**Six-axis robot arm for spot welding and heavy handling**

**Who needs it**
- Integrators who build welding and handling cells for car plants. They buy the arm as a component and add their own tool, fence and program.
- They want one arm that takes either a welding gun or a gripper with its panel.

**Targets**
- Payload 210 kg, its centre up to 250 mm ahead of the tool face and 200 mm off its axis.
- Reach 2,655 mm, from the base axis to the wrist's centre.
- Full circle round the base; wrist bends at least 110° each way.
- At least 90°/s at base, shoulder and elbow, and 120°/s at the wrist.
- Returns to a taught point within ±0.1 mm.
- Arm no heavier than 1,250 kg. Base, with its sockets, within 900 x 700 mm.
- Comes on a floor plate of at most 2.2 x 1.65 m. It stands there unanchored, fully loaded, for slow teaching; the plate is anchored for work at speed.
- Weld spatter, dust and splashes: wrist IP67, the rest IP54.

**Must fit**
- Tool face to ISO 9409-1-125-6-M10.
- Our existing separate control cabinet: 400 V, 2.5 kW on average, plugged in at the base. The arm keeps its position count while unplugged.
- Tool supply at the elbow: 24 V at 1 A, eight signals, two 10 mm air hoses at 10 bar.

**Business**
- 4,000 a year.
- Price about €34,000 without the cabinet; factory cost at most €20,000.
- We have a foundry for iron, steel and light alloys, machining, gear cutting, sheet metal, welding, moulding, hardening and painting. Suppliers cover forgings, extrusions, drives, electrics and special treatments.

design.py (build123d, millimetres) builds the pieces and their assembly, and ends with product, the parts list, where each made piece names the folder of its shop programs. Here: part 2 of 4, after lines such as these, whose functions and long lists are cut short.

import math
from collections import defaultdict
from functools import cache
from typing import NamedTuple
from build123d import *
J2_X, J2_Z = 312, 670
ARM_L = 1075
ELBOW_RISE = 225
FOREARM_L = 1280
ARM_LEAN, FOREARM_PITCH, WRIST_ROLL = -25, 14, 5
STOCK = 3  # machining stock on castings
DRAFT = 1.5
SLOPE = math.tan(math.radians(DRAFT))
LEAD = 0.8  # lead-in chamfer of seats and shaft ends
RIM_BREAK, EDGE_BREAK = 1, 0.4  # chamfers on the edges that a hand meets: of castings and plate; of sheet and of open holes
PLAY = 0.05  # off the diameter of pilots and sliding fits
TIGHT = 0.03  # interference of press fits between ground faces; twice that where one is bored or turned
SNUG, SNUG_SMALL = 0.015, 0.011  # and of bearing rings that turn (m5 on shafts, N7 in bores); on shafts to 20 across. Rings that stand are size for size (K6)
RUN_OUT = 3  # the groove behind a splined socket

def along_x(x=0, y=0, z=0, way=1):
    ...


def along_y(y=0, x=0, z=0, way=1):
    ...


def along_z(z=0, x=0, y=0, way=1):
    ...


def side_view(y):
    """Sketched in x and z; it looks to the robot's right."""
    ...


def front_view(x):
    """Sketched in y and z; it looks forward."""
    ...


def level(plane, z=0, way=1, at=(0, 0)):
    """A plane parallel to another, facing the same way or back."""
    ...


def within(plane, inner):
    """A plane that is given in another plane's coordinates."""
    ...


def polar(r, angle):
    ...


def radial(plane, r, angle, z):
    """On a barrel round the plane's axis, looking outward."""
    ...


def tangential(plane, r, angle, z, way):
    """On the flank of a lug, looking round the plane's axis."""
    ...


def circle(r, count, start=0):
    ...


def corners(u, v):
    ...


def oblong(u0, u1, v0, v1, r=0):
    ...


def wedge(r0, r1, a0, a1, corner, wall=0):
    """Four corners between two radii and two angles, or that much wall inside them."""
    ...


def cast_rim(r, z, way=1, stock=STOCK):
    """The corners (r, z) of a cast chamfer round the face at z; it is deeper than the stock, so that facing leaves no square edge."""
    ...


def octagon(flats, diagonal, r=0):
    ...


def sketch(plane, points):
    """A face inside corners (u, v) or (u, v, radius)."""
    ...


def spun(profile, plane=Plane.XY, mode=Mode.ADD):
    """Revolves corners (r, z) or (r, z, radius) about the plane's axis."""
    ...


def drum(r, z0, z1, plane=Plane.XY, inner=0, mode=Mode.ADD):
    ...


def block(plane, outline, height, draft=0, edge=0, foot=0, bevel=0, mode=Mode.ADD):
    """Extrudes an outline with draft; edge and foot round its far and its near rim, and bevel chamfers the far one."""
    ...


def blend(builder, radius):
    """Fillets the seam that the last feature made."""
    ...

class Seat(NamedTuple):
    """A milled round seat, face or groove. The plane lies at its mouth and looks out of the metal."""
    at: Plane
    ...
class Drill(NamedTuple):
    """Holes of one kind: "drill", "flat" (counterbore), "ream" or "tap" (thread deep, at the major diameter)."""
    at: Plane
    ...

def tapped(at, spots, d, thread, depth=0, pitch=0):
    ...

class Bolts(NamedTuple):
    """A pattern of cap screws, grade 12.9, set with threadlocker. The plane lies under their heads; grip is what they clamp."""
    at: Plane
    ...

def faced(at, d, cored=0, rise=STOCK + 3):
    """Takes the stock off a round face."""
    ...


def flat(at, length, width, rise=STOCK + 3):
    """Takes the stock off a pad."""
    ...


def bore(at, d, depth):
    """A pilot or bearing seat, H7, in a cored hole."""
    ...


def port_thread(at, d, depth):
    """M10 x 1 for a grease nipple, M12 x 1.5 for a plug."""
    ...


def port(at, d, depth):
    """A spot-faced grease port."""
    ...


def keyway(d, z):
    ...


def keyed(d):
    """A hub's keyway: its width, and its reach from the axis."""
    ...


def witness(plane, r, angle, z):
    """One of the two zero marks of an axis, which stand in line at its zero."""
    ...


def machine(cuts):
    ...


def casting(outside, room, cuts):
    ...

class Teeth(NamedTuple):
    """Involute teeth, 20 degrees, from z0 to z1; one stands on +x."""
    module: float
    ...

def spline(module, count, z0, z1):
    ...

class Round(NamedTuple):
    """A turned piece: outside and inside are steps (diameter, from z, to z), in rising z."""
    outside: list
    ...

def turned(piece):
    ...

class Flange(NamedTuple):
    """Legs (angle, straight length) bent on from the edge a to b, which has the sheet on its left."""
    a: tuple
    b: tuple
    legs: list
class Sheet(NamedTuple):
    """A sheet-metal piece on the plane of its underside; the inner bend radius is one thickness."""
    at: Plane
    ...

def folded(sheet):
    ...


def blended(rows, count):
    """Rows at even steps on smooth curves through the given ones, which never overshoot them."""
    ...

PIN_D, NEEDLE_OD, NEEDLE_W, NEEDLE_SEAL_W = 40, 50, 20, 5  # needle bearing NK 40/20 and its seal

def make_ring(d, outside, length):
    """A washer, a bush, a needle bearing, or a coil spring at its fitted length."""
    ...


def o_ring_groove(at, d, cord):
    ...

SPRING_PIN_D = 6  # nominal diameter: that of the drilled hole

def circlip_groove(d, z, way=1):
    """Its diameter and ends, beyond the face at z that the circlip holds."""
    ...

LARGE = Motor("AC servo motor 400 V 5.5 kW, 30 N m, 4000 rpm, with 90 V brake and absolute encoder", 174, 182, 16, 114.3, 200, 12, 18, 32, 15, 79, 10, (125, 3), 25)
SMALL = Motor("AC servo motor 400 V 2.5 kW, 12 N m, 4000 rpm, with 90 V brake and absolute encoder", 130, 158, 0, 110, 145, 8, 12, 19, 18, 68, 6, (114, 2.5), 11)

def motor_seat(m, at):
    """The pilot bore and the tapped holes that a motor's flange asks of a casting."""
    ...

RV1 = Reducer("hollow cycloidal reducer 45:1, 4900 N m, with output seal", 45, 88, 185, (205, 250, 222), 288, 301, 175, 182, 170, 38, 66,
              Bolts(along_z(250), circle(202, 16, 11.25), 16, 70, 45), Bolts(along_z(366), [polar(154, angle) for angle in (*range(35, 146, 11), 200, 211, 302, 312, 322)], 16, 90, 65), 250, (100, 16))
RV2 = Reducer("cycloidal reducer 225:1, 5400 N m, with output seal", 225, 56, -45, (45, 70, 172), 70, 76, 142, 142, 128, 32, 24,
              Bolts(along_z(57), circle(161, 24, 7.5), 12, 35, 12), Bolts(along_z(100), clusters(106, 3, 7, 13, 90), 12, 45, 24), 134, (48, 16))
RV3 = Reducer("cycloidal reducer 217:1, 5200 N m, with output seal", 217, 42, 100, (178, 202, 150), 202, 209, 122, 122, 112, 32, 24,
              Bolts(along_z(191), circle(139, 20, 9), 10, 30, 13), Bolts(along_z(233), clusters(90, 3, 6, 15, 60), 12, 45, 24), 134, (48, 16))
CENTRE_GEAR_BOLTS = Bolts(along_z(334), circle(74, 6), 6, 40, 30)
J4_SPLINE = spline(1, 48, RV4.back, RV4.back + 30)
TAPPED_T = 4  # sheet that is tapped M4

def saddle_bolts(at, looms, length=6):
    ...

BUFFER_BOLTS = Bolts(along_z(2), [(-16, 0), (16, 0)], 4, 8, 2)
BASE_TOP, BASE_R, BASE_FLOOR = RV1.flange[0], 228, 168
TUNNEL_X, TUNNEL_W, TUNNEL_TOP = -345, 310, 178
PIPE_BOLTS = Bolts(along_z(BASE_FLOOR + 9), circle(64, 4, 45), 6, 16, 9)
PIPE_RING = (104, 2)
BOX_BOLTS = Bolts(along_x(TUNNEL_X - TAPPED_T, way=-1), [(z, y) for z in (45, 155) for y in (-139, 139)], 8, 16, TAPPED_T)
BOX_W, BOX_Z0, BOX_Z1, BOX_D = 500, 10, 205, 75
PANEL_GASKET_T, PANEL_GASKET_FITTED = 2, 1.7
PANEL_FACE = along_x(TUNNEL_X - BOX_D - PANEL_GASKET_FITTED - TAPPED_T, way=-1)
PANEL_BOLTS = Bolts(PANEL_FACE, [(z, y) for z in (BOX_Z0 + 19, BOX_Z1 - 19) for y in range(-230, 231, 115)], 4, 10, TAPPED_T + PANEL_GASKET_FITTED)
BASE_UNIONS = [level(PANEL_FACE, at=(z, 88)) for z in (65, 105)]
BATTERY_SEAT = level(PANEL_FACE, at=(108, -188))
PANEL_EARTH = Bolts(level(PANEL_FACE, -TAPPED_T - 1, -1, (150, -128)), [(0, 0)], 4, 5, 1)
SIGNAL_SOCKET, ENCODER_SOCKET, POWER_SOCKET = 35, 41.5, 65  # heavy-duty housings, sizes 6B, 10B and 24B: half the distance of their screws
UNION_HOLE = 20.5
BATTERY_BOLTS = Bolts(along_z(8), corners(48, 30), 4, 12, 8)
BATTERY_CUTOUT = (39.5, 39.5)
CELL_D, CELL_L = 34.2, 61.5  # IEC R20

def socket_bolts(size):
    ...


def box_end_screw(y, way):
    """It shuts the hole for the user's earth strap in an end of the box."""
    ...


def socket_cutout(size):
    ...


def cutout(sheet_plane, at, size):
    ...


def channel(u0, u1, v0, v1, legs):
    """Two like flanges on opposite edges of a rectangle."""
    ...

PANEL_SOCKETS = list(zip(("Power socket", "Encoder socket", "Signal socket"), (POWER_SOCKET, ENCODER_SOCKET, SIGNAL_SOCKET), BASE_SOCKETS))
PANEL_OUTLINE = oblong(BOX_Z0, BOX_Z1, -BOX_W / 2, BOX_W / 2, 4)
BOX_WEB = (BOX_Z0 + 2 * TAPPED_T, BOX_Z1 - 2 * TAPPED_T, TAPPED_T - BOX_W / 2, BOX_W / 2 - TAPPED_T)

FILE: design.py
CONNECTOR_BOX = Sheet(
    along_x(TUNNEL_X, way=-1), TAPPED_T, oblong(*BOX_WEB), [BOX_BOLTS.clear(), PANEL_BOLTS.tapped()], channel(*BOX_WEB, [(90, BOX_D - 4 * TAPPED_T), (90, 20)]),
    [[(146, -124, 16), (146, 124, 16), (32, 124, 16), (32, -124, 16), (84, -124, 4), (84, -153, 8), (116, -153, 8), (116, -124, 4)]])  # notched round the frame's earth screw
CONNECTOR_PANEL = Sheet(
    level(PANEL_FACE, -TAPPED_T), TAPPED_T, PANEL_OUTLINE,
    [PANEL_BOLTS.clear(), PANEL_EARTH.tapped(), BATTERY_BOLTS.on(BATTERY_SEAT).tapped(), *[socket_bolts(size).on(at).tapped() for _, size, at in PANEL_SOCKETS],
     *[Drill(at, [(0, 0)], UNION_HOLE, TAPPED_T) for at in BASE_UNIONS]],
    windows=[cutout(PANEL_FACE, BATTERY_SEAT, BATTERY_CUTOUT), *[cutout(PANEL_FACE, at, socket_cutout(size)) for _, size, at in PANEL_SOCKETS]], breaks=(EDGE_BREAK, EDGE_BREAK))
BOX_END = Sheet(side_view(0), TAPPED_T, oblong(TUNNEL_X - BOX_D, TUNNEL_X, BOX_Z0, BOX_Z1, 2 * TAPPED_T), [box_end_screw(-TAPPED_T, -1).tapped()])
PANEL_GASKET = Sheet(along_x(TUNNEL_X - BOX_D, way=-1), PANEL_GASKET_T, PANEL_OUTLINE, [PANEL_BOLTS.clear_from_behind()], windows=[oblong(BOX_Z0 + 28, BOX_Z1 - 28, 12 - BOX_W / 2, BOX_W / 2 - 12, 6)])


def make_box_end():
    return folded(BOX_END)


def make_panel_gasket():
    return folded(PANEL_GASKET)


def make_connector_box():
    return folded(CONNECTOR_BOX)


def make_connector_panel():
    return folded(CONNECTOR_PANEL)


def make_panel_socket(size):
    with BuildPart() as socket:
        block(Plane.XY, oblong(-size - 5, size + 5, -21.5, 21.5, 4), 4)
        block(Plane.XY, oblong(5 - size, size - 5, -21.5, 21.5, 5), 26, edge=1)
        block(along_z(26), oblong(9 - size, size - 9, -17.5, 17.5, 3), -14, mode=Mode.SUBTRACT)
        block(Plane.XY, oblong(10 - size, size - 10, -17, 17, 3), -16)  # the insert
        for way in (-1, 1):
            drum(3.5, 0, 5, along_y(way * 21.5, 0, 16, way))  # pins for the hood's latch
        machine([socket_bolts(size).clear()])
    return socket.part


def make_air_union():
    with BuildPart() as union:
        drum(10, -22, 20)
        block(Plane.XY, circle(14, 6), 6)
        drum(4, -22, 20, mode=Mode.SUBTRACT)
    return union.part


def make_battery_case():
    with BuildPart() as case:
        block(Plane.XY, oblong(-55, 55, -42, 42, 6), 3)
        block(Plane.XY, oblong(-39, 39, -39, 39, 8), -CELL_L)
        machine([Drill(along_z(3), corners(18.5, 18.5), CELL_D + 0.4, CELL_L, "flat"), BATTERY_BOLTS.clear()])
    return case.part


def make_battery_lid():
    with BuildPart() as lid:
        block(along_z(3), oblong(-55, 55, -42, 42, 6), 5, edge=2)
        machine([BATTERY_BOLTS.clear()])
    return lid.part


def make_cell():
    with BuildPart() as cell:
        spun([(0, 0), (CELL_D / 2, 0, 1), (CELL_D / 2, CELL_L - 1.5, 1), (4.5, CELL_L - 1.5), (4.5, CELL_L), (0, CELL_L)])
    return cell.part


# ---------------------------------------------------------------- J1 drive
J1_WHEEL, J1_PINION_TEETH = Teeth(2.5, 85, 319, 344), Teeth(2.5, 25, 319, 346)
J1_MOTOR_ANGLE, J1_MOTOR_Z = -100, 445
J1_MOTOR_AT = polar(J1_WHEEL.pitch_r + J1_PINION_TEETH.pitch_r, J1_MOTOR_ANGLE)
J1_MOTOR = Plane((*J1_MOTOR_AT, J1_MOTOR_Z), x_dir=(-1, 0, 0), z_dir=(0, 0, 1))
PIPE_BEARING_Z, DOME_SEAL_Z, DOME_TOP = 331, 351, 368
PIPE_BORE, PIPE_FOOT, PIPE_TOP = 90, BASE_FLOOR - 14, DOME_TOP + 4
PINION_FLOOR = J1_MOTOR_Z - LARGE.reach - 2  # the end washer lies just beyond the motor's shaft
END_WASHER_T, HARD_WASHER_T = 10, 4
CABLE_PIPE = Round([(PIPE_RING[0] - PLAY, PIPE_FOOT, BASE_FLOOR), (146, BASE_FLOOR, BASE_FLOOR + 9), (106, BASE_FLOOR + 9, PIPE_BEARING_Z), (100, PIPE_BEARING_Z, PIPE_TOP)],
                   [(PIPE_BORE, PIPE_FOOT, PIPE_TOP)], [PIPE_BOLTS.clear()])
CENTRE_GEAR = Round([(166, RV1.out + 3, J1_WHEEL.z0), (2 * J1_WHEEL.tip_r, J1_WHEEL.z0, J1_WHEEL.z1)], [(116, RV1.out + 3, PIPE_BEARING_Z), (125 - SNUG, PIPE_BEARING_Z, J1_WHEEL.z1)],
                    [CENTRE_GEAR_BOLTS.sunk(10), CENTRE_GEAR_BOLTS.clear()], J1_WHEEL)
J1_PINION = Round([(2 * J1_PINION_TEETH.tip_r, J1_PINION_TEETH.z0, J1_PINION_TEETH.z1), (52, J1_PINION_TEETH.z1, J1_MOTOR_Z - LARGE.shoulder)],
                  [(42, J1_PINION_TEETH.z0, PINION_FLOOR), (LARGE.shaft, PINION_FLOOR, J1_MOTOR_Z - LARGE.shoulder)], (), J1_PINION_TEETH, LARGE.keyway)
END_WASHER = Round([(40, 0, END_WASHER_T)], [(13, 0, END_WASHER_T)])


def make_end_washer():
    return turned(END_WASHER)


def make_edge_bush():
    """It lines a mouth of the cable pipe."""
    r = PIPE_BORE / 2
    with BuildPart() as bush:
        spun([(r - 3, -16), (r - 0.5, -16), (r, -15), (r, 0), (r + 3, 0), (r + 3, 6, 2), (r - 4, 6, 4.5)])
    return bush.part


def make_cable_pipe():
    return turned(CABLE_PIPE)


def make_centre_gear():
    return turned(CENTRE_GEAR)


def make_j1_pinion():
    return turned(J1_PINION)


# ---------------------------------------------------------------- turret
DISC_R, DISC_Z0, DISC_Z1, DECK_Z, DOME_R = 268, 297, 335, 326, 180
SHOULDER = along_y(0, J2_X, J2_Z)
SHOULDER_R, J2_MOTOR_Y = 181, -100
J2_MOTOR = Plane((J2_X, J2_MOTOR_Y, J2_Z), x_dir=(0, 0, -1), z_dir=(0, -1, 0))
PIVOT_X, PIVOT_Z, BALANCER_Y, CRANK = -344, 653, 205, 200
PIVOT_GAP, PIVOT_CHEEK = 164, 42  # from the balancer's middle to the cheeks that carry it, and their thickness
PIVOT_BOSS_R = 38
# A hollow cradle under the can ties both pivots to each other and to the dome. At the full pull of 28 kN they move 0.4 mm at most,
# and their pins stay within 4 minutes of arc of the needle bearings
CRADLE = [(-300, DISC_Z0 + 2), (-158, DISC_Z0 + 2), (-162, 450, 80), (-260, 595, 6), (-375, 595, 6)]
CRADLE_ROOM = [(-291, 316, 10), (-172, 316, 10), (-175, 446, 67), (-267, 582, 8), (-358, 582, 8)]
CRADLE_R, CRADLE_WALL, CRADLE_Y = 154, 13, (6, BALANCER_Y + PIVOT_GAP + 30)
CAN_LOWEST = Plane(Pos(PIVOT_X, BALANCER_Y, PIVOT_Z) * Rot(0, 106, 0))  # the can's axis with the arm fully back
EARS = [(-242, -148, -238, -95), (46, 150, -248, -140)]  # on the disc's right side, for lifting brackets: x0, x1, y0, y1
EAR_Z, EAR_H = 316, 36
PEDESTAL = [  # z, x0, x1, y0, y1, radius of the front corners
    (330, 144, 238, -139, 110, 60), (385, 144, 292, -137, 102, 50), (450, 146, 348, -128, 50, 44), (535, 200, 408, -96, 40, 30), (610, 212, 424, -80, 40, 30)]
BUTTRESS = Plane((0, -171, 0), x_dir=(*polar(1, 15), 0), z_dir=(*polar(1, -75), 0))  # the inner face of the wall from the J1 motor's stand to the pedestal
PIN_HEAD_D, PIN_HEAD_T = 64, 8
PIN_BOLTS = Bolts(along_z(PIN_HEAD_T), circle(26, 4, 45), 6, 20, PIN_HEAD_T)  # through the head of each of the balancer's pins
J2_MARK, J3_MARK, J4_MARK, J5_MARK = 100, -45, 90, -30  # where the zero marks lie round their axes, from the top
J2_STOPS = [tangential(SHOULDER, 214, 119.5, 22, -1), tangential(SHOULDER, 214, -44.5, 22, 1)]
DOG_BOLTS = Bolts(along_z(273, way=-1), [polar(249, angle) for angle in (-10, 10, 19, 28)], 16, 45, 24)
RISER_BOLTS = Bolts(side_view(-7), [(-150, 690), (-63, 712), (25, 690)], 8, 16, 3)
GUARD_BOLTS = Bolts(side_view(J2_MOTOR_Y - 3), [(J2_X - 10, J2_Z + 126), (J2_X + 126, J2_Z - 10)], 6, 12, 3)
FRONT_PAD = 400
FRONT_BOLTS = Bolts(front_view(FRONT_PAD + TAPPED_T), [(-8, 470), (24, 470)], 8, 16, TAPPED_T)
DECK_SADDLE = Plane((30, 322, DECK_Z + 2), x_dir=(0, -1, 0), z_dir=(0, 0, 1))
TURRET_NIPPLES = [along_z(DOME_TOP - 1, *polar(95, 140)), radial(SHOULDER, SHOULDER_R + 4, 48, -10)]
TURRET_PLUGS = [radial(along_z(0, *J1_MOTOR_AT), 66, -120, 395)]
PIVOT_SEATS = [along_y(BALANCER_Y + way * (PIVOT_GAP + PIVOT_CHEEK), PIVOT_X, PIVOT_Z, way) for way in (-1, 1)]


def pedestal(wall):
    sections = []
    for z, x0, x1, y0, y1, r in blended(PEDESTAL, 9):
        outline = [(x0 + wall, y0 + wall, 30 - wall), (x1 - wall, y0 + wall, r - wall), (x1 - wall, y1 - wall, r - wall), (x0 + wall, y1 - wall, 30 - wall)]
        sections.append(sketch(along_z(z), outline).outer_wire())
    return Solid.make_loft(sections, ruled=wall > 0)


def cradle(outline, wall):
    near, far = CRADLE_Y[0] + wall, CRADLE_Y[1] - wall / 2
    with BuildPart() as box:
        block(side_view(far), outline, far - near, edge=4, foot=4)
        drum(CRADLE_R + wall, -200, 300, CAN_LOWEST, mode=Mode.SUBTRACT)
    return box.part


@cache
def turret_outside():
    with BuildPart() as turret:
        spun([(0, DISC_Z0), (DISC_R, DISC_Z0, 3), (DISC_R - 1, DISC_Z1, 8), (DOME_R + 10, DISC_Z1, 12), (DOME_R, DOME_TOP, 12), (0, DOME_TOP)])
        block(along_z(DISC_Z0 + 1), [(-225, 120), (-346, 416, 24), (84, 416, 30), (110, 200)], DECK_Z - DISC_Z0 - 1, DRAFT, edge=5)  # the deck under the balancer
        blend(turret, 6)
        block(level(DECK_SADDLE, -6), oblong(-45, 45, -24, 24, 6), 6)
        for ear in EARS:
            block(along_z(EAR_Z), oblong(*ear, 8), EAR_H, DRAFT, edge=4)
            blend(turret, 3)
        stand = along_z(0, *J1_MOTOR_AT)
        spun([(0, 330), (78, 330), (68, 345, 10), (68, 410, 10), (82, 426), (0, 426)], stand)
        block(level(stand, 423), octagon(178, 236, 6), J1_MOTOR_Z + STOCK - 423, foot=4, bevel=STOCK + RIM_BREAK)
        blend(turret, 10)
        add(pedestal(0))
        blend(turret, 6)
        spun([(0, J2_MOTOR_Y - STOCK), (146, J2_MOTOR_Y - STOCK, 6), (149, -70, 5), (SHOULDER_R - 1, -70, 5), *cast_rim(SHOULDER_R, RV2.flange[0]), (0, RV2.flange[0] + STOCK)], SHOULDER)
        blend(turret, 6)
        for face, back in ((119.5, 152), (-44.5, -75)):  # lugs for the buffers
            block(level(SHOULDER, -40), [polar(165, face), (*polar(248, face), 4), (*polar(246, face + (back - face) / 4), 8), polar(170, back)], 83, edge=3, foot=3)
            blend(turret, 3)
        block(front_view(FRONT_PAD - 80), oblong(-26, 40, 448, 500, 8), 80)  # pad for the front cable bracket
        blend(turret, 3)
        # The beam and the far cheek carry the balancer between them; the beam's web ties the shoulder down to the dome
        beam = [(PIVOT_X - 50, PIVOT_Z - 48, 46), (72, 622, 70), (72, 356), (165, 356), (230, 520), (230, 764), (128, 816, 20), (PIVOT_X - 50, PIVOT_Z + 40, 46)]
        block(side_view(38), beam, 38, edge=6, foot=6)
        blend(turret, 3)
        block(side_view(2), oblong(-170, 45, 672, 728, 8), 6)
        cheek = [(-308, DISC_Z0 + 10), (10, DISC_Z0 + 10), (PIVOT_X + 22, PIVOT_Z + 46, 46), (PIVOT_X - 68, PIVOT_Z + 46, 46)]
        block(side_view(BALANCER_Y + PIVOT_GAP + 38), cheek, 34, edge=6, foot=6)
        blend(turret, 6)
        block(level(TURRET_NIPPLES[1], -14), oblong(-16, 16, -30, 30, 15), 15, 8, edge=2)
        blend(turret, 3)
        block(BUTTRESS, [(10, 328), (190, 328), (332, 468, 20), (322, 502, 10), (210, 502, 30), (120, 416, 60), (10, 396)], 28, edge=6, foot=6)
        block(along_z(DISC_Z1 - 4), oblong(110, 170, -198, -140, 8), 18, DRAFT, edge=4)
        blend(turret, 3)
        add(cradle(CRADLE, 0))
        block(side_view(32), [(-346, 560), (-258, 560), (-250, 620), (-368, 620)], 22, edge=4, foot=4)  # joins it to the beam
        for seat in PIVOT_SEATS:
            spun([(0, 2 - PIVOT_CHEEK), (PIVOT_BOSS_R, 2 - PIVOT_CHEEK), *cast_rim(PIVOT_BOSS_R, 0), (0, STOCK)], seat)
    return turret.part


@cache
def turret_room():
    with BuildPart() as room:
        add(pedestal(17))
        spun([(0, -200), (163, -200), (163, -72), (178, -50), (178, 200), (0, 200)], SHOULDER, Mode.SUBTRACT)
        block(along_z(300), oblong(100, 400, -200, 200), 45, mode=Mode.SUBTRACT)
        block(front_view(200), oblong(-34, 18, 362, 416, 10), 160)  # the core's window
        add(cradle(CRADLE_ROOM, CRADLE_WALL))
        block(front_view(-360), oblong(BALANCER_Y - 55, BALANCER_Y + 55, 365, 425, 28), 80)  # and that of the cradle's core
        spun([(0, 280), (115, 280), (115, DOME_SEAL_Z - 4), (111, DOME_SEAL_Z), (60 - STOCK, DOME_SEAL_Z), (60 - STOCK, 390), (0, 390)])
        spun([(0, 313), (40, 313), (40, 360), (LARGE.pilot / 2 - STOCK, 400), (LARGE.pilot / 2 - STOCK, 470), (0, 470)], along_z(0, *J1_MOTOR_AT))
        r = RV2.body_r
        spun([(0, -125), (LARGE.pilot / 2 - STOCK, -125), (LARGE.pilot / 2 - STOCK, -80), (82, -78), (88, -66), (120, -66), (r + 3, -50), (r + 3, -40), (r + 14, -37), (r + 18, -32), (r + 18, -2), (r + 14, 3), (r + 3, 6), (r + 3, 21), (r - STOCK, 27), (r - STOCK, 70), (0, 70)], SHOULDER)
        for seat in PIVOT_SEATS:
            drum(PIN_D / 2 - STOCK, -PIVOT_CHEEK - 5, 20, seat)
        block(side_view(45), [(-270, 632, 12), (85, 648, 12), (85, 780, 12), (-270, 696, 12)], 23, edge=5)
        for at in TURRET_NIPPLES + TURRET_PLUGS:
            drum(9, 0, 8, at)
    return room.part


def spot_faces(side):
    return RV1.carrier_bolts._replace(spots=[spot for spot in RV1.carrier_bolts.spots if spot[1] * side > 0]).sunk(12)


def pivot_cuts(seat):
    return [faced(seat, 82, 30), bore(seat, PIN_D - TIGHT, PIVOT_CHEEK), PIN_BOLTS.on(seat).tapped()]


DECK_CUTS = [spot_faces(1), *pivot_cuts(PIVOT_SEATS[1])]  # what lies on the balancer's side of the beam
TURRET_CUTS = [
    Seat(along_z(DISC_Z0, way=-1), 2 * RV1.carrier_r, RV1.out - DISC_Z0, 220, LEAD), DOG_BOLTS.tapped(),
    flat(J1_MOTOR, 186, 186, STOCK + 1), *motor_seat(LARGE, J1_MOTOR), bore(along_z(DOME_SEAL_Z, way=-1), 120, 12),
    spot_faces(-1), RV1.carrier_bolts.clear_from_behind(),
    faced(J2_MOTOR, 296, 100, STOCK + 1), *motor_seat(LARGE, J2_MOTOR), GUARD_BOLTS.tapped(),
    Drill(level(SHOULDER, -70, -1), [spot for spot in RV2.case_bolts.spots if spot[0] > -70], 10, 24).broken(),  # a ring of holes in the housing's back
    RISER_BOLTS.tapped(),
    faced(within(SHOULDER, RV2.seat), 2 * SHOULDER_R + 6, 2 * RV2.body_r - 10, STOCK + 1), bore(within(SHOULDER, RV2.seat), 2 * RV2.body_r, 24), RV2.case_bolts.on(SHOULDER).tapped(),
    *pivot_cuts(PIVOT_SEATS[0]),
    FRONT_BOLTS.tapped(), saddle_bolts(DECK_SADDLE, 1, 8).tapped(),
    *[tapped(side_view(y0), [((x0 + x1) / 2 + u, EAR_Z + EAR_H - 11) for u in (-24, 0, 24)], 8, 14) for x0, x1, y0, _ in EARS],
    *[BUFFER_BOLTS.on(at).tapped() for at in J2_STOPS],
    *[port_thread(at, 10, depth) for at, depth in zip(TURRET_NIPPLES, (20, 40))], port_thread(TURRET_PLUGS[0], 12, 24),
    witness(Plane.XY, DISC_R, -90, DISC_Z0 + 10), witness(SHOULDER, SHOULDER_R, J2_MARK, RV2.flange[0] - 8)]


def make_turret():
    return casting(turret_outside(), turret_room(), TURRET_CUTS + DECK_CUTS)


DOG_Z, DOG_R, DOG_TIP = 256, 232, 362


@cache
def dog_outside():
    """A skirt under the turret's rim, with the tongue that meets the swinging stop. It is of soft, tough steel, and is renewed once an overrun has bent it."""
    arc = lambda r, angles: [(*polar(r, a), 5 if a in (-33, 15) else 200) for a in angles]
    with BuildPart() as dog:
        block(along_z(DOG_Z), arc(DISC_R + 1, range(-33, 16, 12)) + arc(DOG_R, range(15, -34, -12)), DISC_Z0 + STOCK - DOG_Z, DRAFT)
        block(along_z(DOG_Z), oblong(250, DOG_TIP, -24, 24, 6), 18, DRAFT, edge=2)
    return dog.part


DOG_CUTS = [flat(along_z(DISC_Z0, 231, -38), 100, 236), DOG_BOLTS.sunk(17), DOG_BOLTS.clear()]


def make_turret_dog():
    with BuildPart() as dog:
        add(dog_outside())
        machine(DOG_CUTS)
    return dog.part


# The looms are tied to the fingers of the riser bracket and of the guard
RISER_FINGERS, RISER_TIE_Z = (-185, -19, 19), 580


def finger_tip(x, z):
    """A head that keeps the tie on its finger."""
    return [(x - 8, z + 8, 1), (x - 14, z + 8, 2), (x - 14, z, 3), (x + 14, z, 3), (x + 14, z + 8, 2), (x + 8, z + 8, 1)]


RISER_BRACKET = Sheet(side_view(-4), 3, [
    *[corner for x in RISER_FINGERS for corner in ((x - 8, 612, 3), *finger_tip(x, RISER_TIE_Z - 16), (x + 8, 612, 3))],
    (48, 612, 4), (48, 735, 8), (-205, 720, 8), (-205, 612, 4)], [RISER_BOLTS.clear()])
MOTOR_GUARD = Sheet(level(side_view(J2_MOTOR_Y), at=(J2_X, J2_Z)), 3,
                    [(-45, 100), (47, 100), (47, 106), (72, 106), (106, 72), (106, 47), (100, 47), (100, -45), (122, -45, 3), *finger_tip(130, -120), (138, 62, 20), (62, 138, 20), (-45, 138, 6)],
                    [GUARD_BOLTS.clear()], [Flange((-45, 100), (47, 100), [(90, 42)]), Flange((100, 47), (100, -45), [(90, 42)])])
FRONT_SADDLE = Plane((FRONT_PAD + TAPPED_T, 146, 398), x_dir=(0, 0, -1), z_dir=(1, 0, 0))
FRONT_BRACKET = Sheet(front_view(FRONT_PAD), TAPPED_T, [(-24, 490, 5), (-24, 440, 5), (70, 385, 20), (105, 353, 10), (170, 353, 5), (170, 443, 5), (100, 443, 20), (45, 490, 10)],
                      [FRONT_BOLTS.clear(), saddle_bolts(FRONT_SADDLE, 1).tapped()])


def make_riser_bracket():
    return folded(RISER_BRACKET)


def make_motor_guard():
    return folded(MOTOR_GUARD)


def make_front_bracket():
    return folded(FRONT_BRACKET)


# ---------------------------------------------------------------- balancer
# The can's z runs from its pivot to the crank pin
CAN_R, CAN_BORE_R, CAN_BACK, CAN_FRONT, CAN_RIM_R = 141, 129, -160, 351, 149
CAP_T, CAP_PILOT_D, CAP_PILOT_L = 14, 262, 6
SPRING_FLOOR, CAP_FACE = CAN_FRONT - CAP_PILOT_L, CAN_FRONT + CAP_T
CAN_BOLTS = Bolts(along_z(CAP_FACE), circle(139.5, 12, 15), 10, 30, CAP_T)
CAN_BOSSES = [along_y(way * (PIVOT_GAP - 0.5), way=way) for way in (-1, 1)]
BOSS_DEPTH = NEEDLE_W + NEEDLE_SEAL_W + 1
NEEDLE_SEATS = [Seat(boss, NEEDLE_OD - SNUG, BOSS_DEPTH, lead=LEAD) for boss in CAN_BOSSES]
ROD_D, ROD_THREAD, ROD_PITCH, RELIEF_D = 40, 33, 2, 30.3
CHROME = 0.02
ROD_GROUND = round(ROD_D - PLAY - 2 * CHROME, 2)  # once plated, it has 0.05 of play in its bushes
EYE_R, EYE_W, EYE_L = 38, 46, 86
EYE_SHOULDER = 5  # between the eye's needle bearing and its second seal; the grease comes in here, beside the needles' track
PISTON_Z, PISTON_T, SPRING_STEP = -564, 12, 8
CRANK_PIN = Vector(J2_X, BALANCER_Y, J2_Z) + Vector(-CRANK, 0, 0).rotate(Axis.Y, ARM_LEAN)
PIVOT = Vector(PIVOT_X, BALANCER_Y, PIVOT_Z)
SPAN = (CRANK_PIN - PIVOT).length
# Three nested springs with ground ends pull 16.5 kN with the arm upright and 28 kN, 5.6 kN m, with it fully forward. They are soft and long, so
SPRING_HRC = 47
SPRINGS = {name: {"wire": wire, "outer": outer, "active_coils": coils, "free_length": free, "fitted_length": SPRING_FLOOR - SPAN - PISTON_Z - 2 * k * SPRING_STEP}
           for k, (name, wire, outer, coils, free) in enumerate([("Outer spring", 23, 250, 7.6, 715), ("Middle spring", 18, 196, 9.5, 705), ("Inner spring", 14, 152, 11.8, 670)])}
SPRING_SEATS = [(s["outer"] - 2 * s["wire"] - 4, k * SPRING_STEP, (k + 1) * SPRING_STEP) for k, s in enumerate(SPRINGS.values())]  # the spigots that centre them
PISTON_TOP, CAP_NOSE, CAP_TOP = PISTON_Z + 3 * SPRING_STEP, SPRING_FLOOR - 3 * SPRING_STEP, CAP_FACE + 2
# The cap's neck reaches back inside the springs. It guides the rod in two bushes, in H7 seats with grease between them and a wiper in front;
# they keep the piston within 0.2 of the axis, and so clear of the can's cast bore
GUIDE_D, GUIDE_END, CAP_HUB_D, CAP_HUB_Z, PISTON_GAP = 66, 145, 100, 299, 3
BUSH_OD, BUSH_L, WIPER_OD, WIPER_W = 44, 40, 50, 5
WIPER_Z = CAP_TOP - WIPER_W
BUSH_Z = WIPER_Z - BUSH_L
CAP_NIPPLE, CAP_PLUG = along_z(CAP_TOP, 0, 35), radial(Plane.XY, CAP_HUB_D / 2, 90, (CAP_HUB_Z + CAP_NOSE) / 2)  # the plug shuts the grease's cross hole


@cache
def can_outside():
    with BuildPart() as can:
        spun([(0, CAN_BACK), (CAN_R, CAN_BACK + 8, 36), (CAN_R, CAN_FRONT - 55, 30), (CAN_RIM_R, CAN_FRONT - 35, 10), (CAN_RIM_R, CAN_FRONT + STOCK), (0, CAN_FRONT + STOCK + 4)])
        for boss in CAN_BOSSES:
            spun([(0, -40), (58, -40), (38, -8, 8), (37, STOCK), (0, STOCK)], boss)
            blend(can, 10)
        add([seat.as_cast() for seat in NEEDLE_SEATS], mode=Mode.SUBTRACT)
    return can.part


@cache
def can_room():
    with BuildPart() as room:
        spun([(0, CAN_BACK + 14), (CAN_BORE_R, CAN_BACK + 20, 24), (CAN_BORE_R, CAN_FRONT + 60), (0, CAN_FRONT + 64)])
    return room.part


CAN_CUTS = [faced(along_z(CAN_BACK + STOCK, way=-1), 110, rise=STOCK + 1), faced(along_z(CAN_FRONT), 2 * CAN_RIM_R + 6, 2 * CAN_BORE_R - 6), CAN_BOLTS.tapped(),
            bore(along_z(CAN_FRONT), CAP_PILOT_D, CAP_PILOT_L + 1),
            *[cut for seat in NEEDLE_SEATS for cut in (faced(seat.at, 82), seat)]]
BALANCER_CAP = Round([(GUIDE_D, GUIDE_END, CAP_HUB_Z), (CAP_HUB_D, CAP_HUB_Z, CAP_NOSE), *[(d, SPRING_FLOOR - z1, SPRING_FLOOR - z0) for d, z0, z1 in SPRING_SEATS[::-1]],
                      (CAP_PILOT_D - 2 * PLAY, SPRING_FLOOR, CAN_FRONT), (2 * CAN_RIM_R - 2, CAN_FRONT, CAP_FACE), (90, CAP_FACE, CAP_TOP)],
                     [(BUSH_OD, GUIDE_END, GUIDE_END + BUSH_L), (ROD_D + 2, GUIDE_END + BUSH_L, BUSH_Z), (BUSH_OD, BUSH_Z, WIPER_Z), (WIPER_OD, WIPER_Z, CAP_TOP)],
                     [CAN_BOLTS.clear(), tapped(along_z(CAP_TOP), [tuple(CAP_NIPPLE.origin)[:2]], 10, 9, CAP_TOP - CAP_PLUG.origin.Z, 1), port_thread(CAP_PLUG, 12, 32)])
PISTON_THREAD = tapped(along_z(PISTON_TOP), [(0, 0)], ROD_THREAD, PISTON_T + 28, pitch=ROD_PITCH)
PISTON = Round([(2 * (CAN_BORE_R - PISTON_GAP), PISTON_Z - PISTON_T, PISTON_Z), *[(d, PISTON_Z + z0, PISTON_Z + z1) for d, z0, z1 in SPRING_SEATS]], (), [PISTON_THREAD])
ROD_THREADS = [(PISTON_Z - PISTON_T - 19, PISTON_TOP - 4), (4 - EYE_L, 37 - EYE_L)]
EYE_PIN_Z = -58  # a spring pin locks the eye; eye and rod are drilled as a pair
BALANCER_ROD = Round([(ROD_THREAD, *ROD_THREADS[0]), (RELIEF_D, PISTON_TOP - 4, PISTON_TOP), (ROD_GROUND, PISTON_TOP, -EYE_L), (RELIEF_D, -EYE_L, 4 - EYE_L), (ROD_THREAD, *ROD_THREADS[1])], (),
                     [Drill(along_y(ROD_THREAD / 2, 0, EYE_PIN_Z), [(0, 0)], SPRING_PIN_D, ROD_THREAD + 1)])
EYE_THREAD = tapped(along_z(-EYE_L, way=-1), [(0, 0)], ROD_THREAD, 41, 46, ROD_PITCH)
EYE_CUTS = [flat(along_y(EYE_W / 2, 0, -22), 136, 92), bore(along_y(EYE_W / 2), NEEDLE_OD - SNUG, (EYE_W + NEEDLE_W) / 2), flat(along_y(-EYE_W / 2, 0, -22, -1), 136, 92),
            bore(along_y(-EYE_W / 2, way=-1), NEEDLE_OD, (EYE_W - NEEDLE_W) / 2 - EYE_SHOULDER), flat(along_z(-EYE_L, way=-1), 66, 66), EYE_THREAD,
            Drill(along_y(EYE_W / 2, 0, EYE_PIN_Z), [(0, 0)], SPRING_PIN_D, EYE_W + STOCK + 1)]
PIVOT_PIN_L = PIVOT_CHEEK + BOSS_DEPTH
PIVOT_PIN = Round([(PIN_D, -PIVOT_PIN_L, 0), (PIN_HEAD_D, 0, PIN_HEAD_T)], (), [tapped(along_z(PIN_HEAD_T), [(0, 0)], 10, 9, PIN_HEAD_T + PIVOT_PIN_L + 1, 1), PIN_BOLTS.clear()])
CLEVIS_GAP, CLEVIS_W = EYE_W + 6, 102

CRANK_PIN_SHAPE = Round([(PIN_D, -CLEVIS_W, 0), (PIN_HEAD_D, 0, PIN_HEAD_T)], (),
                        [tapped(along_z(PIN_HEAD_T), [(0, 0)], 10, 9, 76, 1), PIN_BOLTS.clear(),
                         Drill(radial(Plane.XY, PIN_D / 2 + 0.5, -90, -(CLEVIS_W + NEEDLE_W + EYE_SHOULDER) / 2), [(0, 0)], 3, 18)])  # toward the can, the unloaded side


def make_balancer_can():
    return casting(can_outside(), can_room(), CAN_CUTS)


def make_balancer_cap():
    return turned(BALANCER_CAP)


def make_outer_spring():
    return coil(**SPRINGS["Outer spring"])


def make_middle_spring():
    return coil(**SPRINGS["Middle spring"])


def make_inner_spring():
    return coil(**SPRINGS["Inner spring"])


def coil(wire, outer, fitted_length, **_):
    return make_ring(outer - 2 * wire, outer, fitted_length)


def make_piston():
    return turned(PISTON)


def make_balancer_rod():
    return turned(BALANCER_ROD)


@cache
def eye_outside():
    outline = [(-24, -EYE_L - STOCK, 3), (24, -EYE_L - STOCK, 3), (24, -45, 20), (EYE_R, -16, 36), (EYE_R, EYE_R, EYE_R - 1), (-EYE_R, EYE_R, EYE_R - 1), (-EYE_R, -16, 36), (-24, -45, 20)]
    with BuildPart() as eye:
        for way in (-1, 1):
            block(side_view(0), outline, way * (EYE_W / 2 + STOCK), DRAFT)
    return eye.part


@cache
def eye_room():
    with BuildPart() as room:
        drum(NEEDLE_OD / 2 - STOCK, -45, 45, along_y())
    return room.part


def make_rod_eye():
    return casting(eye_outside(), eye_room(), EYE_CUTS)


def make_pivot_pin():
    return turned(PIVOT_PIN)


def make_crank_pin():
    return turned(CRANK_PIN_SHAPE)


# ---------------------------------------------------------------- lower arm
ARM_ROWS = [  # z, x0, x1, y0, y1
    (0, -169, 169, 75, 237), (80, -152, 170, 76, 268), (215, -104, 170, 87, 338), (310, -72, 169, 100, 344), (450, -50, 168, 126, 344),
    (600, -48, 168, 157, 344), (760, -64, 168, 193, 342), (880, -98, 166, 207, 338), (1075, -149, 149, 208, 319)]
ARM_PARTING, ARM_WALL = 222, 11
ARM_FOOT, ARM_HEAD = along_y(), along_y(0, 0, ARM_L)
ARM_HUBS = [(ARM_FOOT, 174, 72, 241, 140, RV2), (ARM_HEAD, 154, 205, 323, 122, RV3)]  # axis, radius, from y, to y, radius of the recess, reducer
# The block that meets the turret's buffers, and the one that carries the elbow's: radii and angles round their axes, and the y of their ends
J2_BLOCK, J2_BLOCK_Y, J3_BLOCK, J3_BLOCK_Y = (184, 244, 19, 40), 10, (165, 232, 169, 191), 162
BLOCK_WALL, TAPPED_WALL = 15, 20  # both are cored out from the arm's inside; their walls see under 100 MPa at the drives' peak
ARM_HOLES = [(60, 304), (72, 748)]  # core holes in the right face
ARM_WINDOWS = [(66, 345), (62, 490), (60, 740)]  # and under the rail
ARM_BOSSES = [along_y(354, 146, 777), along_y(349, 146, 891)]  # for the user's hose clamps
RAIL_Y = 350
RAIL_BOLTS = Bolts(along_y(RAIL_Y + 4), [(250, 120), (415, 30), (570, 66), (825, 60)], 8, 16, 4)
CRANK_SEAT = along_y(BALANCER_Y + CLEVIS_W / 2, -CRANK)
J3_STOPS = [Plane(tangential(ARM_HEAD, 198, 180 + way * 11, 215, way).location * Rot(-way * DRAFT, 0, 0) * Pos(0, way * 35)) for way in (-1, 1)]


def arm_skin(wall):
    """The bowed box between the hubs; it is widest at the parting."""
    sections = []
    for z, x0, x1, y0, y1 in blended(ARM_ROWS, 22):
        near, far, r = SLOPE * (ARM_PARTING - y0) + wall, SLOPE * (y1 - ARM_PARTING) + wall, 12
        right, left = [(x0 + near, y0 + wall, r), (x1 - near, y0 + wall, r)], [(x1 - far, y1 - wall, r), (x0 + far, y1 - wall, r)]
        sections.append(sketch(along_z(z), right + left if wall else [*right, (x1, ARM_PARTING), *left, (x0, ARM_PARTING)]).outer_wire())
    return Solid.make_loft(sections)


@cache
def arm_outside():
    with BuildPart() as arm:
        add(arm_skin(0))
        for axis, r, y0, y1, _, _ in ARM_HUBS:
            spun([(0, y0), (r - SLOPE * (ARM_PARTING - y0), y0, 4), (r, ARM_PARTING), (r - SLOPE * (y1 - ARM_PARTING), y1, 14), (0, y1)], axis)
        clevis = [(-130, -95), (-CRANK - 44, -32, 42), (-CRANK - 44, 30, 42), (-120, 135, 150), (-60, 260), (-20, 260), (-20, 150), (-130, 60)]
        block(side_view(ARM_PARTING), clevis, ARM_PARTING - BALANCER_Y + CLEVIS_W / 2, DRAFT)
        block(side_view(ARM_PARTING), clevis, ARM_PARTING - BALANCER_Y - CLEVIS_W / 2 - STOCK, DRAFT)
        block(level(ARM_FOOT, 115), wedge(*J2_BLOCK, 8), J2_BLOCK_Y - 115, DRAFT, edge=3)  # meets the turret's buffers
        block(level(ARM_HEAD, 215), wedge(*J3_BLOCK, 4), J3_BLOCK_Y - 215, DRAFT)  # carries the elbow's buffers
        for spot in RAIL_BOLTS.spots:
            spun([(0, -22), (28, -22), (24, STOCK), (0, STOCK)], level(along_y(RAIL_Y), at=spot))
        for boss in ARM_BOSSES:
            spun([(0, -20), (17, -20), (14, 0, 3), (0, 0)], boss)
    return arm.part


@cache
def arm_room():
    with BuildPart() as room:
        add(arm_skin(ARM_WALL))
        for axis, r, *_ in ARM_HUBS:
            drum(r - 8, 0, 400, axis, mode=Mode.SUBTRACT)
        for axis, sizes, mouth, floor in ((ARM_FOOT, J2_BLOCK, 115, J2_BLOCK_Y + TAPPED_WALL), (ARM_HEAD, J3_BLOCK, 225, J3_BLOCK_Y + BLOCK_WALL)):
            block(level(axis, mouth), wedge(*sizes, 9, BLOCK_WALL), floor - mouth, DRAFT, edge=4)
        for x, z in ARM_HOLES:
            drum(21, 60, 240, along_y(0, x, z))
        for x, z in ARM_WINDOWS:
            drum(36, 300, 375, along_y(0, x, z))
        for axis, _, y0, _, r, rv in ARM_HUBS:
            floor = rv.out + rv.carrier_bolts.grip + 2
            spun([(0, floor), (r - 4, floor, 14), (r + 4, 375), (0, 375)], axis)
        block(side_view(BALANCER_Y + CLEVIS_GAP / 2), [(-260, -130), (-156, -130), (-156, 130), (-260, 130)], CLEVIS_GAP)
        drum(PIN_D / 2 - STOCK, -CLEVIS_W - 15, 15, CRANK_SEAT)
    return room.part


ARM_CUTS = [
    *[Seat(level(axis, y0, -1), 2 * rv.carrier_r, rv.out - y0, lead=LEAD) for axis, _, y0, _, _, rv in ARM_HUBS],
    *[faced(level(along_y(RAIL_Y), at=spot), 56) for spot in RAIL_BOLTS.spots], RAIL_BOLTS.tapped(),
    *[cut for axis, *_, rv in ARM_HUBS for cut in (rv.carrier_bolts.on(axis).sunk(3), rv.carrier_bolts.on(axis).clear())],
    *[cut for axis, *_, rv in ARM_HUBS for cut in port(within(axis, rv.carrier_bolts.at), 12, rv.carrier_bolts.grip + 1)],  # the grease leaves here, beyond the reducer
    faced(CRANK_SEAT, PIN_HEAD_D + 6, 30), bore(CRANK_SEAT, PIN_D - TIGHT, CLEVIS_W + 1), PIN_BOLTS.on(CRANK_SEAT).tapped(),
    *[tapped(boss, [(0, 0)], 8, 12).broken() for boss in ARM_BOSSES],
    tapped(level(ARM_FOOT, J2_BLOCK_Y, -1), [polar(199, -angle) for angle in (25, 29.5, 34)], 8, 12).broken(),  # for a stop that narrows J2's range
    *[witness(axis, r - SLOPE * (ARM_PARTING - y0 - 10), angle, y0 + 10) for (axis, r, y0, *_), angle in zip(ARM_HUBS, (J2_MARK, J3_MARK))],
    *[BUFFER_BOLTS.on(at).tapped() for at in J3_STOPS]]


def make_lower_arm():
    return casting(arm_outside(), arm_room(), ARM_CUTS)


def on_rail(x, z):
    return Plane((x, RAIL_Y + 4, z), x_dir=(-1, 0, 0), z_dir=(0, 1, 0))


RAIL_SADDLES = [(on_rail(125, 130), 1), (on_rail(125, 415), 1), (on_rail(40, 300), 1), (on_rail(72, 660), 2), (on_rail(55, 895), 2)]
CABLE_RAIL = Sheet(side_view(RAIL_Y + 4), 4, [(82, 85, 6), (168, 85, 6), (168, 460, 30), (138, 600, 60), (118, 925, 8), (-8, 925, 8), (-4, 265, 12), (82, 200, 30)],
                   [RAIL_BOLTS.clear(), *[saddle_bolts(*s).tapped() for s in RAIL_SADDLES]], breaks=(EDGE_BREAK, EDGE_BREAK))


def make_cable_rail():
    return folded(CABLE_RAIL)


# ---------------------------------------------------------------- elbow casing
ELBOW_AXIS, FOREARM_AXIS = along_y(), along_x(0, 0, ELBOW_RISE)
ELBOW_R, ELBOW_LIP, J3_MOTOR_Y = 159, 194, 18
J3_MOTOR = Plane((0, J3_MOTOR_Y, 0), x_dir=(0, 0, -1), z_dir=(0, -1, 0))
GEARBOX_BACK, GEARBOX_WALL, GEARBOX_FRONT, GEARBOX_HALF = 139, 157, 245, 142
WRIST_WHEEL, WRIST_PINION = Teeth(2, 64), Teeth(2, 32)
MOTOR_OFFSET = (WRIST_WHEEL.pitch_r + WRIST_PINION.pitch_r) / math.sqrt(2)
WRIST_MOTORS = {joint: Plane((GEARBOX_BACK, y * MOTOR_OFFSET, ELBOW_RISE + z * MOTOR_OFFSET), x_dir=(0, y, 0), z_dir=(-1, 0, 0))
                for joint, y, z in (("J4", 1, 1), ("J5", -1, 1), ("J6", -1, -1))}
FLANGE_R, SPIGOT_D, SPIGOT_PLAY = 136, 200, 0.12
FOREARM_FLANGE_T, FOREARM_WASHER_T = 18, 2.5
FOREARM_BOLTS = Bolts(along_z(GEARBOX_FRONT + FOREARM_FLANGE_T + FOREARM_WASHER_T), circle(118, 12), 12, 35, FOREARM_FLANGE_T + FOREARM_WASHER_T)
DOWEL, DOWEL_D, DOWEL_L = along_z(GEARBOX_FRONT, *polar(118, 15)), 10, 20  # clocks the forearm
FOREARM_RING = (206, 3)
ELBOW_BRACKET_BOLTS = Bolts(along_y(GEARBOX_HALF + 2 + TAPPED_T), [(232, 175), (232, 212)], 8, 12, TAPPED_T)
TOOL_PLATE_BOLTS = Bolts(along_z(78, way=-1), [(168, 108), (210, 108)], 6, 12, TAPPED_T)
GEARBOX_PAD, ELBOW_BOSSES = along_y(-GEARBOX_HALF - 5, 186, ELBOW_RISE, -1), [radial(ELBOW_AXIS, ELBOW_R + 7, angle, 108) for angle in (162, 192)]  # for the user's brackets
RIB_ROUND = 25  # of the web's two pockets, where a rib runs between them from the J3 housing to the gearbox
ELBOW_NIPPLES = [radial(ELBOW_AXIS, ELBOW_R - 2, -100, 120), along_y(-GEARBOX_HALF - 4, 192, 154, -1)]
ELBOW_PLUGS = [Plane((147, 85, -56), x_dir=(0, 1, 0), z_dir=(*polar(1, -31)[:1], 0, polar(1, -31)[1])), along_y(-GEARBOX_HALF - 4, 190, 290, -1)]


@cache
def elbow_outside():
    with BuildPart() as casing:
        spun([(0, J3_MOTOR_Y - STOCK), *cast_rim(117, J3_MOTOR_Y, -1), (120, 44, 10), (ELBOW_R - 1, 70, 24), (ELBOW_R, ELBOW_LIP, 2), (0, ELBOW_LIP)], ELBOW_AXIS)
        block(side_view(150), [(-30, 150), (150, 192, 30), (232, 192, 30), (232, 84, 60), (112, -104, 30), (0, 0)], 100, edge=22, foot=16)  # the web up to the gearbox
        block(front_view(GEARBOX_BACK + 3), oblong(-GEARBOX_HALF, GEARBOX_HALF, 88, 366, 56), 84, edge=14, foot=4)
        blend(casing, 14)
        for seat in WRIST_MOTORS.values():
            block(level(seat, -44), oblong(-66, 66, -66, 66, 14), 44 + STOCK, foot=10, bevel=STOCK + RIM_BREAK)
        spun([(0, 215), (FLANGE_R - 1, 215), *cast_rim(FLANGE_R, GEARBOX_FRONT), (0, GEARBOX_FRONT + STOCK)], FOREARM_AXIS)
        blend(casing, 10)
        block(level(ELBOW_AXIS, 152), [polar(150, 66), (*polar(212, 76), 6), (*polar(212, 87), 4), polar(150, 87)], 40, edge=3, foot=3)  # meets the arm's front buffer
        blend(casing, 10)
        block(level(ELBOW_AXIS, 130), [polar(150, 13.8), (*polar(212, 13.8), 4), (*polar(212, 25), 6), polar(150, 35)], 62, edge=3, foot=3)  # and its rear one
        block(along_z(330), oblong(205, GEARBOX_FRONT - 1, -52, 52, 4), 38, edge=3)  # squares the flange's top
        for at in (ELBOW_NIPPLES[1], ELBOW_PLUGS[1]):
            spun([(0, -10), (21, -10), (16, 1, 2), (0, 1)], at)
        block(level(GEARBOX_PAD, -10), oblong(-38, 38, -24, 24, 8), 10, 10, edge=2)
        for at in ELBOW_BOSSES:
            spun([(0, -16), (19, -16), (14, 0, 2), (0, 0)], at)
        block(along_y(GEARBOX_HALF - 6), oblong(215, 250, 160, 224, 6), 8 + STOCK)
        block(along_z(112), oblong(154, 222, -122, -94, 6), -30 - STOCK)
        for y in (-100, 100):  # bosses for the user's equipment
            spun([(0, -12), (18, -12), (14, 10, 2), (0, 10)], along_z(366, 185, y))
            blend(casing, 6)
    return casing.part


@cache
def elbow_room():
    r = RV3.body_r
    with BuildPart() as room:
        spun([(0, -5), (LARGE.pilot / 2 - STOCK, -5), (LARGE.pilot / 2 - STOCK, 36), (82, 38), (88, 54), (r + 4, 80, 10), (r + 4, 154), (r - STOCK, 160), (r - STOCK, RV3.flange[0] + STOCK),
              (RV3.flange[2] - STOCK, RV3.flange[0] + STOCK), (RV3.flange[2] - STOCK, 215), (0, 215)], ELBOW_AXIS)
        block(front_view(GEARBOX_WALL), oblong(-126, 126, 102, 352, 50), 55, edge=8)
        drum(22, GEARBOX_WALL, GEARBOX_WALL + STOCK, FOREARM_AXIS, mode=Mode.SUBTRACT)
        for pocket in ([(150, -26, 8), (216, 72, 8), (126, 72, RIB_ROUND)], [(36, 146, 8), (132, 66, RIB_ROUND), (132, 170, 8)]):  # in the web's right face
            block(side_view(130), pocket, 100, foot=5)
        drum(SPIGOT_D / 2 - STOCK, 200, 270, FOREARM_AXIS)
        for seat in WRIST_MOTORS.values():
            drum(SMALL.pilot / 2 - STOCK, -20, 24, seat)
            spun([(0, -60), (38, -60), (38, -77), (22, -84), (14, -93), (0, -93)], seat)
        for at in ELBOW_NIPPLES + ELBOW_PLUGS:
            drum(9, 0, 8, at)
    return room.part


ELBOW_CUTS = [
    Seat(level(ELBOW_AXIS, ELBOW_LIP), 2 * RV3.flange[2], ELBOW_LIP - RV3.flange[0], 2 * RV3.body_r - 10, LEAD), bore(within(ELBOW_AXIS, RV3.seat), 2 * RV3.body_r, 24), RV3.case_bolts.on(ELBOW_AXIS).tapped(),
    flat(level(along_y(GEARBOX_HALF + 2), at=(233, 192)), 46, 76), ELBOW_BRACKET_BOLTS.tapped(),
    faced(J3_MOTOR, 238, 100, STOCK + 1), *motor_seat(LARGE, J3_MOTOR),
    faced(level(FOREARM_AXIS, GEARBOX_FRONT), 2 * FLANGE_R + 6, SPIGOT_D - 10), bore(level(FOREARM_AXIS, GEARBOX_FRONT), SPIGOT_D, 9),
    o_ring_groove(level(FOREARM_AXIS, GEARBOX_FRONT), *FOREARM_RING), FOREARM_BOLTS.on(FOREARM_AXIS).tapped(),
    Drill(within(FOREARM_AXIS, DOWEL), [(0, 0)], DOWEL_D, DOWEL_L / 2, "ream"), witness(ELBOW_AXIS, ELBOW_R, J3_MARK, ELBOW_LIP - 22),
    tapped(GEARBOX_PAD, corners(22, 13), 6, 10).broken(), *[tapped(at, [(0, 0)], 8, 12).broken() for at in ELBOW_BOSSES],
    faced(level(FOREARM_AXIS, GEARBOX_WALL), 48), Seat(level(FOREARM_AXIS, GEARBOX_WALL), 32 - SNUG, 7, lead=0.5), Seat(level(FOREARM_AXIS, GEARBOX_WALL - 7), 27, 1),
    *[cut for seat in WRIST_MOTORS.values() for cut in (flat(seat, 135, 135), *motor_seat(SMALL, seat))],
    flat(along_z(82, 188, -108, -1), 80, 40), TOOL_PLATE_BOLTS.tapped(), tapped(along_z(376, 185), [(0, -100), (0, 100)], 10, 14),
    *[port_thread(at, 10, depth) for at, depth in zip(ELBOW_NIPPLES, (36, 28))],
    *[port_thread(at, 12, depth) for at, depth in zip(ELBOW_PLUGS, (38, 25))]]


def make_elbow_casing():
    return casting(elbow_outside(), elbow_room(), ELBOW_CUTS)


ELBOW_SADDLE = along_z(204, 297, 257, -1)
ELBOW_BRACKET = Sheet(along_z(204), TAPPED_T, [(160, 152), (228, 152), (228, 160), (361, 225, 15), (361, 282, 6), (230, 282, 15), (160, 190, 15)],
                      [ELBOW_BRACKET_BOLTS.clear(), saddle_bolts(ELBOW_SADDLE, 2).tapped()], [Flange((160, 152), (228, 152), [(90, 36)])])
TOOL_PLATE_FACE = side_view(-148)
TOOL_SADDLE = Plane((238, -42, 78), x_dir=(*polar(1, -45), 0), z_dir=(0, 0, -1))
TOOL_SOCKET = along_y(-148, 156, -5, -1)
TOOL_UNIONS = [along_y(-148, x, -100, -1) for x in (150, 190)]
TOOL_COVER_BOLTS = Bolts(level(TOOL_PLATE_FACE, 2), [(255, 20), (255, -72)], 6, 8, 2)
TOOL_COVER_SLANT = level(Plane((221, 0, -131), x_dir=(1, 0, 1), z_dir=(1, 0, -1)), 4)
TOOL_COVER = Sheet(TOOL_PLATE_FACE, 2, [(206, -116, 4), (221, -131), (301, -51), (303, -49), (303, -46), (303, 66), (236, 66, 6), (236, -50, 20)],
                   [TOOL_COVER_BOLTS.clear(), Drill(TOOL_COVER_SLANT, [(56, 17)], 24, 2), Drill(TOOL_COVER_SLANT, [(102, 97)], 9, 2)],
                   [Flange((221, -131), (301, -51), [(-90, 156)]), Flange((303, -46), (303, 66), [(-90, 110)])])
TOOL_PLATE = Sheet(level(TOOL_PLATE_FACE, -TAPPED_T), TAPPED_T, [(126, -122, 6), (165, -122), (165, -128), (211, -128), (211, -122), (229, -122, 6), (302, -48, 10), (302, 74), (150, 74), (150, 58), (126, 58, 6)],
                   [TOOL_PLATE_BOLTS.clear(), TOOL_COVER_BOLTS.tapped(), saddle_bolts(TOOL_SADDLE, 2).tapped(), socket_bolts(SIGNAL_SOCKET).on(TOOL_SOCKET).tapped(), *[Drill(at, [(0, 0)], UNION_HOLE, TAPPED_T) for at in TOOL_UNIONS]],
                   [Flange((165, -128), (211, -128), [(-90, 64)]), Flange((302, 74), (150, 74), [(-90, 158)])], [cutout(TOOL_PLATE_FACE, TOOL_SOCKET, socket_cutout(SIGNAL_SOCKET))])


def make_elbow_bracket():
    return folded(ELBOW_BRACKET)


def make_tool_cover():
    return folded(TOOL_COVER)


def make_tool_plate():
    return folded(TOOL_PLATE)


# ---------------------------------------------------------------- wrist drives in the forearm, along its axis from J3
GEAR_PLANES, GEAR_W = {"J6": 160, "J5": 180, "J4": 199}, 14
J4_BEARING_Z, J5_SHAFT_END, J6_SHAFT_END = 239, 1043, 1010
J5_SPLINE, J6_SPLINE = spline(0.8, 39, 239, 262), spline(0.5, 30, 272, 300)  # on the pinion shafts, behind the wrist's centre
J5_SOCKET = J5_SPLINE._replace(z0=FOREARM_L - J5_SPLINE.z1, z1=J5_SHAFT_END)
J6_SOCKET = J6_SPLINE._replace(z0=FOREARM_L - J6_SPLINE.z1, z1=J6_SHAFT_END)  # both splines float lengthwise in their sockets; the 6804 alone locates the J6 shaft, so both its rings are tight
J6_FLOOR = J6_SOCKET.z0 - RUN_OUT - 6
TUBE_SEAL_D, TUBE_SEAL_OD, TUBE_SEAL_W, TUBE_SEAL_Z = 22, 28, 4, 1000  # a lip seal between the J5 and J6 shafts keeps the gearbox's grease out of the forearm
SEAL_TRACK_Z, J5_MOUTH_Z = TUBE_SEAL_Z - 6, J5_SOCKET.z0 - RUN_OUT - 1
RETAINER_BOLTS = Bolts(along_z(J4_BEARING_Z - 3, way=-1), circle(49, 4), 6, 16, 3)
BEARING_RETAINER = Sheet(along_z(J4_BEARING_Z, way=-1), 3, octagon(112, 112, 20), [RETAINER_BOLTS.clear(), Drill(RETAINER_BOLTS.at, [(0, 0)], 74, 3)])
PINION_Z0, PINION_Z1 = GEARBOX_BACK + SMALL.shoulder, GEAR_PLANES["J4"] + GEAR_W + 3


def in_plane(teeth, joint):
    return teeth._replace(z0=GEAR_PLANES[joint], z1=GEAR_PLANES[joint] + GEAR_W)


def rim(teeth):
    return 2 * teeth.tip_r, teeth.z0, teeth.z1


J4_TEETH, J5_TEETH, J6_TEETH = (in_plane(WRIST_WHEEL, joint) for joint in ("J4", "J5", "J6"))
END_TEETH, MIDDLE_TEETH = in_plane(WRIST_PINION, "J6"), in_plane(WRIST_PINION, "J5")
END_PINION = Round([(38, PINION_Z0, END_TEETH.z0), rim(END_TEETH), (38, END_TEETH.z1, PINION_Z1)], [(SMALL.shaft, PINION_Z0, PINION_Z1)], (), END_TEETH, SMALL.keyway)  # J6's, and turned round J4's
MIDDLE_PINION = Round([(38, PINION_Z0, MIDDLE_TEETH.z0), rim(MIDDLE_TEETH), (38, MIDDLE_TEETH.z1, PINION_Z1)], [(SMALL.shaft, PINION_Z0, PINION_Z1)], (), MIDDLE_TEETH, SMALL.keyway)
J4_GEAR = Round([rim(J4_TEETH), (68, J4_TEETH.z1, J4_BEARING_Z - 2), (59, J4_BEARING_Z - 2, J4_BEARING_Z)], [(55 - SNUG, J4_TEETH.z0, J4_TEETH.z0 + 10), (50 - SNUG, J4_TEETH.z0 + 10, J4_BEARING_Z)], (), J4_TEETH, keyed(50))
J5_GEAR = Round([rim(J5_TEETH), (44, J5_TEETH.z1, J4_TEETH.z0)], [(35 - SNUG, J5_TEETH.z0, J4_TEETH.z0)], (), J5_TEETH, keyed(35))
J6_GEAR = Round([(24, GEARBOX_WALL, J6_TEETH.z0), rim(J6_TEETH)], [(20 - SNUG, GEARBOX_WALL, J6_TEETH.z1)], (), J6_TEETH, keyed(20))
J4_NECK = (45, J4_SPLINE.z0 - 14, J4_SPLINE.z0)
J4_SHAFT = Round([(50 + SNUG, J4_TEETH.z0 + 12, J4_BEARING_Z + 16), (52, J4_BEARING_Z + 16, J4_NECK[1]), (2 * J4_SPLINE.tip_r, J4_NECK[1], J4_SPLINE.z1)], [(40, J4_TEETH.z0 + 12, J4_SPLINE.z1)],
                 [keyway(50, 224)], J4_SPLINE, neck=J4_NECK)
J5_SHAFT = Round([(35 + SNUG, J5_TEETH.z0 - 4, J4_TEETH.z0 + 10), (38, J4_TEETH.z0 + 10, J5_SHAFT_END)],
                 [(26, J5_TEETH.z0 - 4, TUBE_SEAL_Z), (TUBE_SEAL_OD, TUBE_SEAL_Z, J5_MOUTH_Z), (J5_SOCKET.socket_bore, J5_MOUTH_Z, J5_SHAFT_END)],
                 [keyway(35, 189)], groove=circlip_groove(35, J5_TEETH.z0, -1), socket=J5_SOCKET)
J6_SHAFT = Round([(20 + SNUG_SMALL, GEARBOX_WALL - 7, J6_TEETH.z1), (24, J6_TEETH.z1, SEAL_TRACK_Z), (TUBE_SEAL_D, SEAL_TRACK_Z, J6_SHAFT_END)], (),
                 [keyway(20, 165.5), Drill(along_z(J6_SHAFT_END), [(0, 0)], J6_SOCKET.socket_bore, J6_SHAFT_END - J6_FLOOR, "ream")], socket=J6_SOCKET)


def make_bearing_retainer():
    return folded(BEARING_RETAINER)


def make_end_pinion():
    return turned(END_PINION)


def make_middle_pinion():
    return turned(MIDDLE_PINION)


def make_j4_gear():
    return turned(J4_GEAR)


def make_j5_gear():
    return turned(J5_GEAR)


def make_j6_gear():
    return turned(J6_GEAR)


def make_j4_shaft():
    return turned(J4_SHAFT)


def make_j5_shaft():
    return turned(J5_SHAFT)


def make_j6_shaft():
    return turned(J6_SHAFT)


# ---------------------------------------------------------------- forearm, along its axis from J3; its top is +x
TUBE_R, TUBE_WALL = 75, 12  # 48 MPa at J3's peak torque, which the alloy bears even as cast
FOREARM_PADS, PAD_TOP = (428, 598, 768), 84  # for the user's hose brackets
